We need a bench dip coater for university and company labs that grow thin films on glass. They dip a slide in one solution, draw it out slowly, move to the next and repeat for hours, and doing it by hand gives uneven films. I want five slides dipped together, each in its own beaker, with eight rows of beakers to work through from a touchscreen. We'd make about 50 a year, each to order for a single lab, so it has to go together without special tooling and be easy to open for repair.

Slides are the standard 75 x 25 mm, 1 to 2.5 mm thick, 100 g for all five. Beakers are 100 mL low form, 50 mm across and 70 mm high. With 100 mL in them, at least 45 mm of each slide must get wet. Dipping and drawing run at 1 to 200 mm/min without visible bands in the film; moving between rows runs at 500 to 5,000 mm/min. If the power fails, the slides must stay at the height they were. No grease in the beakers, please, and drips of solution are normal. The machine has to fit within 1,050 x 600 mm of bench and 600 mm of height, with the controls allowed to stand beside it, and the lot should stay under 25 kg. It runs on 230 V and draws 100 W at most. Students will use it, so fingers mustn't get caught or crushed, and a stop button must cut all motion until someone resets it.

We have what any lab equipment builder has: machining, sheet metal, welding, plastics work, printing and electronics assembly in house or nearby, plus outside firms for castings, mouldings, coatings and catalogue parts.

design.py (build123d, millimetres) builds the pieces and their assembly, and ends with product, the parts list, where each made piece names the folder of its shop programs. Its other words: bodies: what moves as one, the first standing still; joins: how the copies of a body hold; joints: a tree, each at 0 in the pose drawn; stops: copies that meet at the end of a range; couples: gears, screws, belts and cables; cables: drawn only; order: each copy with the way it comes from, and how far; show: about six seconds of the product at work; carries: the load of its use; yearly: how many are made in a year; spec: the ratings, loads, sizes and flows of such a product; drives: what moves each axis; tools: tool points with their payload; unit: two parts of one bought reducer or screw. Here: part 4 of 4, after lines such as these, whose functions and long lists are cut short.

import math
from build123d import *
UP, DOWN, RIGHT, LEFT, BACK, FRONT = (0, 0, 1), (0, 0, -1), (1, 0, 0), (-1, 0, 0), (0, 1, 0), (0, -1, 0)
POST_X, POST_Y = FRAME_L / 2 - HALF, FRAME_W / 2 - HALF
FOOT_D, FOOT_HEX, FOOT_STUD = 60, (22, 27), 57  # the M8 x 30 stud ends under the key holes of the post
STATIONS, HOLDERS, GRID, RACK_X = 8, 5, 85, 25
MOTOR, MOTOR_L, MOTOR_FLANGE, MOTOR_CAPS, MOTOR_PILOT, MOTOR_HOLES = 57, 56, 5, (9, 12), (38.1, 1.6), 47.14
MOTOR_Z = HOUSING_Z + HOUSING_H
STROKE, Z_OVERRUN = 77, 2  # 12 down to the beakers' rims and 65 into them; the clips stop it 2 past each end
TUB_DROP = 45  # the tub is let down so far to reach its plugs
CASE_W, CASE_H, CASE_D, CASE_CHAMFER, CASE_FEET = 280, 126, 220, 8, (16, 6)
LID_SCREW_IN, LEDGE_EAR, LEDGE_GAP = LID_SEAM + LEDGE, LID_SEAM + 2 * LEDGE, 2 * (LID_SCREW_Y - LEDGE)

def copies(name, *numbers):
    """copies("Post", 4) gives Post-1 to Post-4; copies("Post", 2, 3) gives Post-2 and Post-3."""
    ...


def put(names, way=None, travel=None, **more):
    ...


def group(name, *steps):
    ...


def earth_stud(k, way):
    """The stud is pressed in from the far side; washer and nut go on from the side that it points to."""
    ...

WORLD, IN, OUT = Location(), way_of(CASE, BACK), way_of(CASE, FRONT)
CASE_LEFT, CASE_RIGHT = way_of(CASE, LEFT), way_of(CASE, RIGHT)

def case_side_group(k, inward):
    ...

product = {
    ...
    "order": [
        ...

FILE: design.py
        group("X return", put("Idler bracket-1"), put("Idler axle-1", FRONT, 20), put("Axle washer-1", BACK, 12), put("Axle nut-1", BACK, 12), put("@idler", FRONT, 20), put("Idler clip-1", LEFT, 15),
              put("Nip guard-2", LEFT, 10), put(["Buffer-2", "Guard screw-2"], LEFT, 12), put("Jack screw-1", LEFT, 40)),
        put("@X drive", UP, 10), put("@X return", UP, 10), put(copies("Bracket screw", 4), UP, 20),
        group("tray", put("Hose tray-1"), put("Hose anchor-1", UP, 15), put(copies("Anchor screw", 2), UP, 10), put(copies("Anchor nut", 2), DOWN, 10),
              put("Gland-2", RIGHT, 15), put("Gland nut-2", LEFT, 12)),
        put("@tray", UP, 60), put(copies("Sheet screw", 2) + copies("Tray screw", 2), UP, 15), put(copies("Tray nut", 2), DOWN, 10), put("Grommet-1", UP, 10),
        group("junction box", put("Junction cover-1"), put("Junction board-1", UP, 40), put(copies("Junction screw", 4), UP, 10)), put("@junction box", DOWN, TUB_DROP), put(copies("Cover nut", 2), DOWN, 10),
        put(copies("Beaker", STATIONS * HOLDERS), UP, 55), put("@carriage", UP, 250), put(copies("Block screw", 8), UP, 25),
        put("Hose arm-1", UP, 10), put(copies("Arm screw", 2), UP, 15), put("Gland-1", RIGHT, 15), put("Gland nut-1", LEFT, 15),
        put("Belt-1", in_place="threaded"), put(copies("Belt clamp", 2), UP, 10), put(copies("Belt screw", 4), UP, 15),  # then jacked to 30 N a run
        group("holders", put("Clamp bar-1"), put(copies("Holder stem", HOLDERS), DOWN, 20), put(copies("Stem screw", HOLDERS), RIGHT, 12)), put("@holders", DOWN, 10), put(copies("Bar screw", 2), DOWN, 75),
        put(copies("Sample clamp", HOLDERS), DOWN, 15), put(copies("Thumb screw", HOLDERS), FRONT, 8), put(copies("Thumb screw", HOLDERS + 1, 2 * HOLDERS), RIGHT, 8),
        group("motor cover", put("Motor hood-1"), put("Cover cheek-1", FRONT, 10)), group("idler cover", put("Idler hood-1"), put("Cover cheek-2", FRONT, 10), put("Cover cheek-3", BACK, 10)),
        put("@motor cover", LEFT, 60), put("@idler cover", RIGHT, 60), put(copies("Hood screw", 4), DOWN, 15),
        put(["Top strip-1", "Long strip-1", *copies("Post strip", 2)], FRONT, 10), put(["Top strip-2", "Long strip-2", *copies("Post strip", 3, 4)], BACK, 10),
        put(["Side strip-1", "Side strip-3", "Post strip-5", "Post strip-7", "Inner strip-2", "Inner strip-4"], LEFT, 10), put(["End cap-1", "End cap-3"], LEFT, 10),
        put(["Side strip-2", "Side strip-4", "Post strip-6", "Post strip-8", "Inner strip-1", "Inner strip-3"], RIGHT, 10), put(["End cap-2", "End cap-4"], RIGHT, 10),
        put(copies("Side strip", 5, 6) + copies("Left strip", 2) + copies("Right strip", 2), UP, 10),
        group("chassis", put("Case floor-1"), put(copies("Earth stud", 2, 3), DOWN, 12), put(copies("Earth lock washer", 2, 3), UP, 12), put(copies("Standoff", 4), DOWN, 10), put(copies("Seam nut", 4), UP, 10),
              put(["Power supply-1", "Mounting rail-1", *copies("Stepper driver", 2)], UP, 10),
              put(copies("Chassis screw", 4) + copies("Driver screw", 4), DOWN, 12), put(copies("Chassis nut", 6), UP, 10), put("Interface board-1", UP, 10), put(copies("Board screw", 4), UP, 10),
              put("PLC-1", CASE_LEFT, 70)),
        # Panels, sides and lid get their leads on the bench: each earth lug under its nut, and the receptacles on the inlet
        group("front", put("Front panel-1"), *earth_stud(5, IN), put(["Touch panel-1", "Screen-1"], OUT, 35), put(copies("Panel screw", 4), IN, 10), put("Stop button-1", OUT, 40), put("Button nut-1", IN, 40)),
        group("rear", put("Rear panel-1"), *earth_stud(1, OUT), put(["Mains inlet-1", "Motor socket-2", "Signal socket-2"], IN, 30),
              put(copies("Inlet screw", 2), IN, 12), put(copies("Inlet nut", 2) + ["Socket nut-2", "Socket nut-4"], OUT, 15)),
        group("lid", put("Case top-1"), *earth_stud(4, DOWN)), case_side_group(1, CASE_RIGHT), case_side_group(2, CASE_LEFT),
        group("control box", put("@chassis"), put("@side 1", CASE_LEFT, LEDGE_EAR), put("@side 2", CASE_RIGHT, LEDGE_EAR), put(copies("Seam screw", 4), DOWN, 10), put(copies("Case foot", 4), DOWN, 10),
              put("@front", OUT, 40), put("Bezel-1", OUT, 10), put(copies("Case screw", 4), OUT, 20), put(copies("Trim", 2), OUT, 10),
              put("@rear", IN, 35), put("Bezel-2", IN, 15), put(copies("Case screw", 5, 8), IN, 20),
              put(copies("Earth nut", 2, 3), UP, CASE_H),  # through the open top, the leads go onto the floor's two studs, the supply's terminals and their plugs
              put("@lid", UP, 15), put(copies("Lid screw", 4), UP, 10)),
        put("@control box", UP, 20), put(["Motor plug-1", "Signal plug-1"], LEFT, 15), put(["Motor plug-2", "Signal plug-2"], IN, 15), put(copies("Slide", HOLDERS), DOWN, 12),
    ],
    "show": [
        {"move": {"X": -GRID * 3}, "seconds": 1}, {"move": {"Z": -STROKE}, "seconds": 0.7}, {"move": {"Z": 0}, "seconds": 1, "steady": True},
        {"move": {"X": GRID}, "seconds": 1.2}, {"move": {"Z": -STROKE}, "seconds": 0.7}, {"move": {"Z": 0}, "seconds": 1, "steady": True}, {"move": {"X": 0}, "seconds": 0.6},
    ],
    "spec": {"grams": 20000, "size": [None, 2 * POST_Y + FOOT_D, MOTOR_Z + MOTOR_L], "volts": 230, "watts": 100, "ip": 20},
}
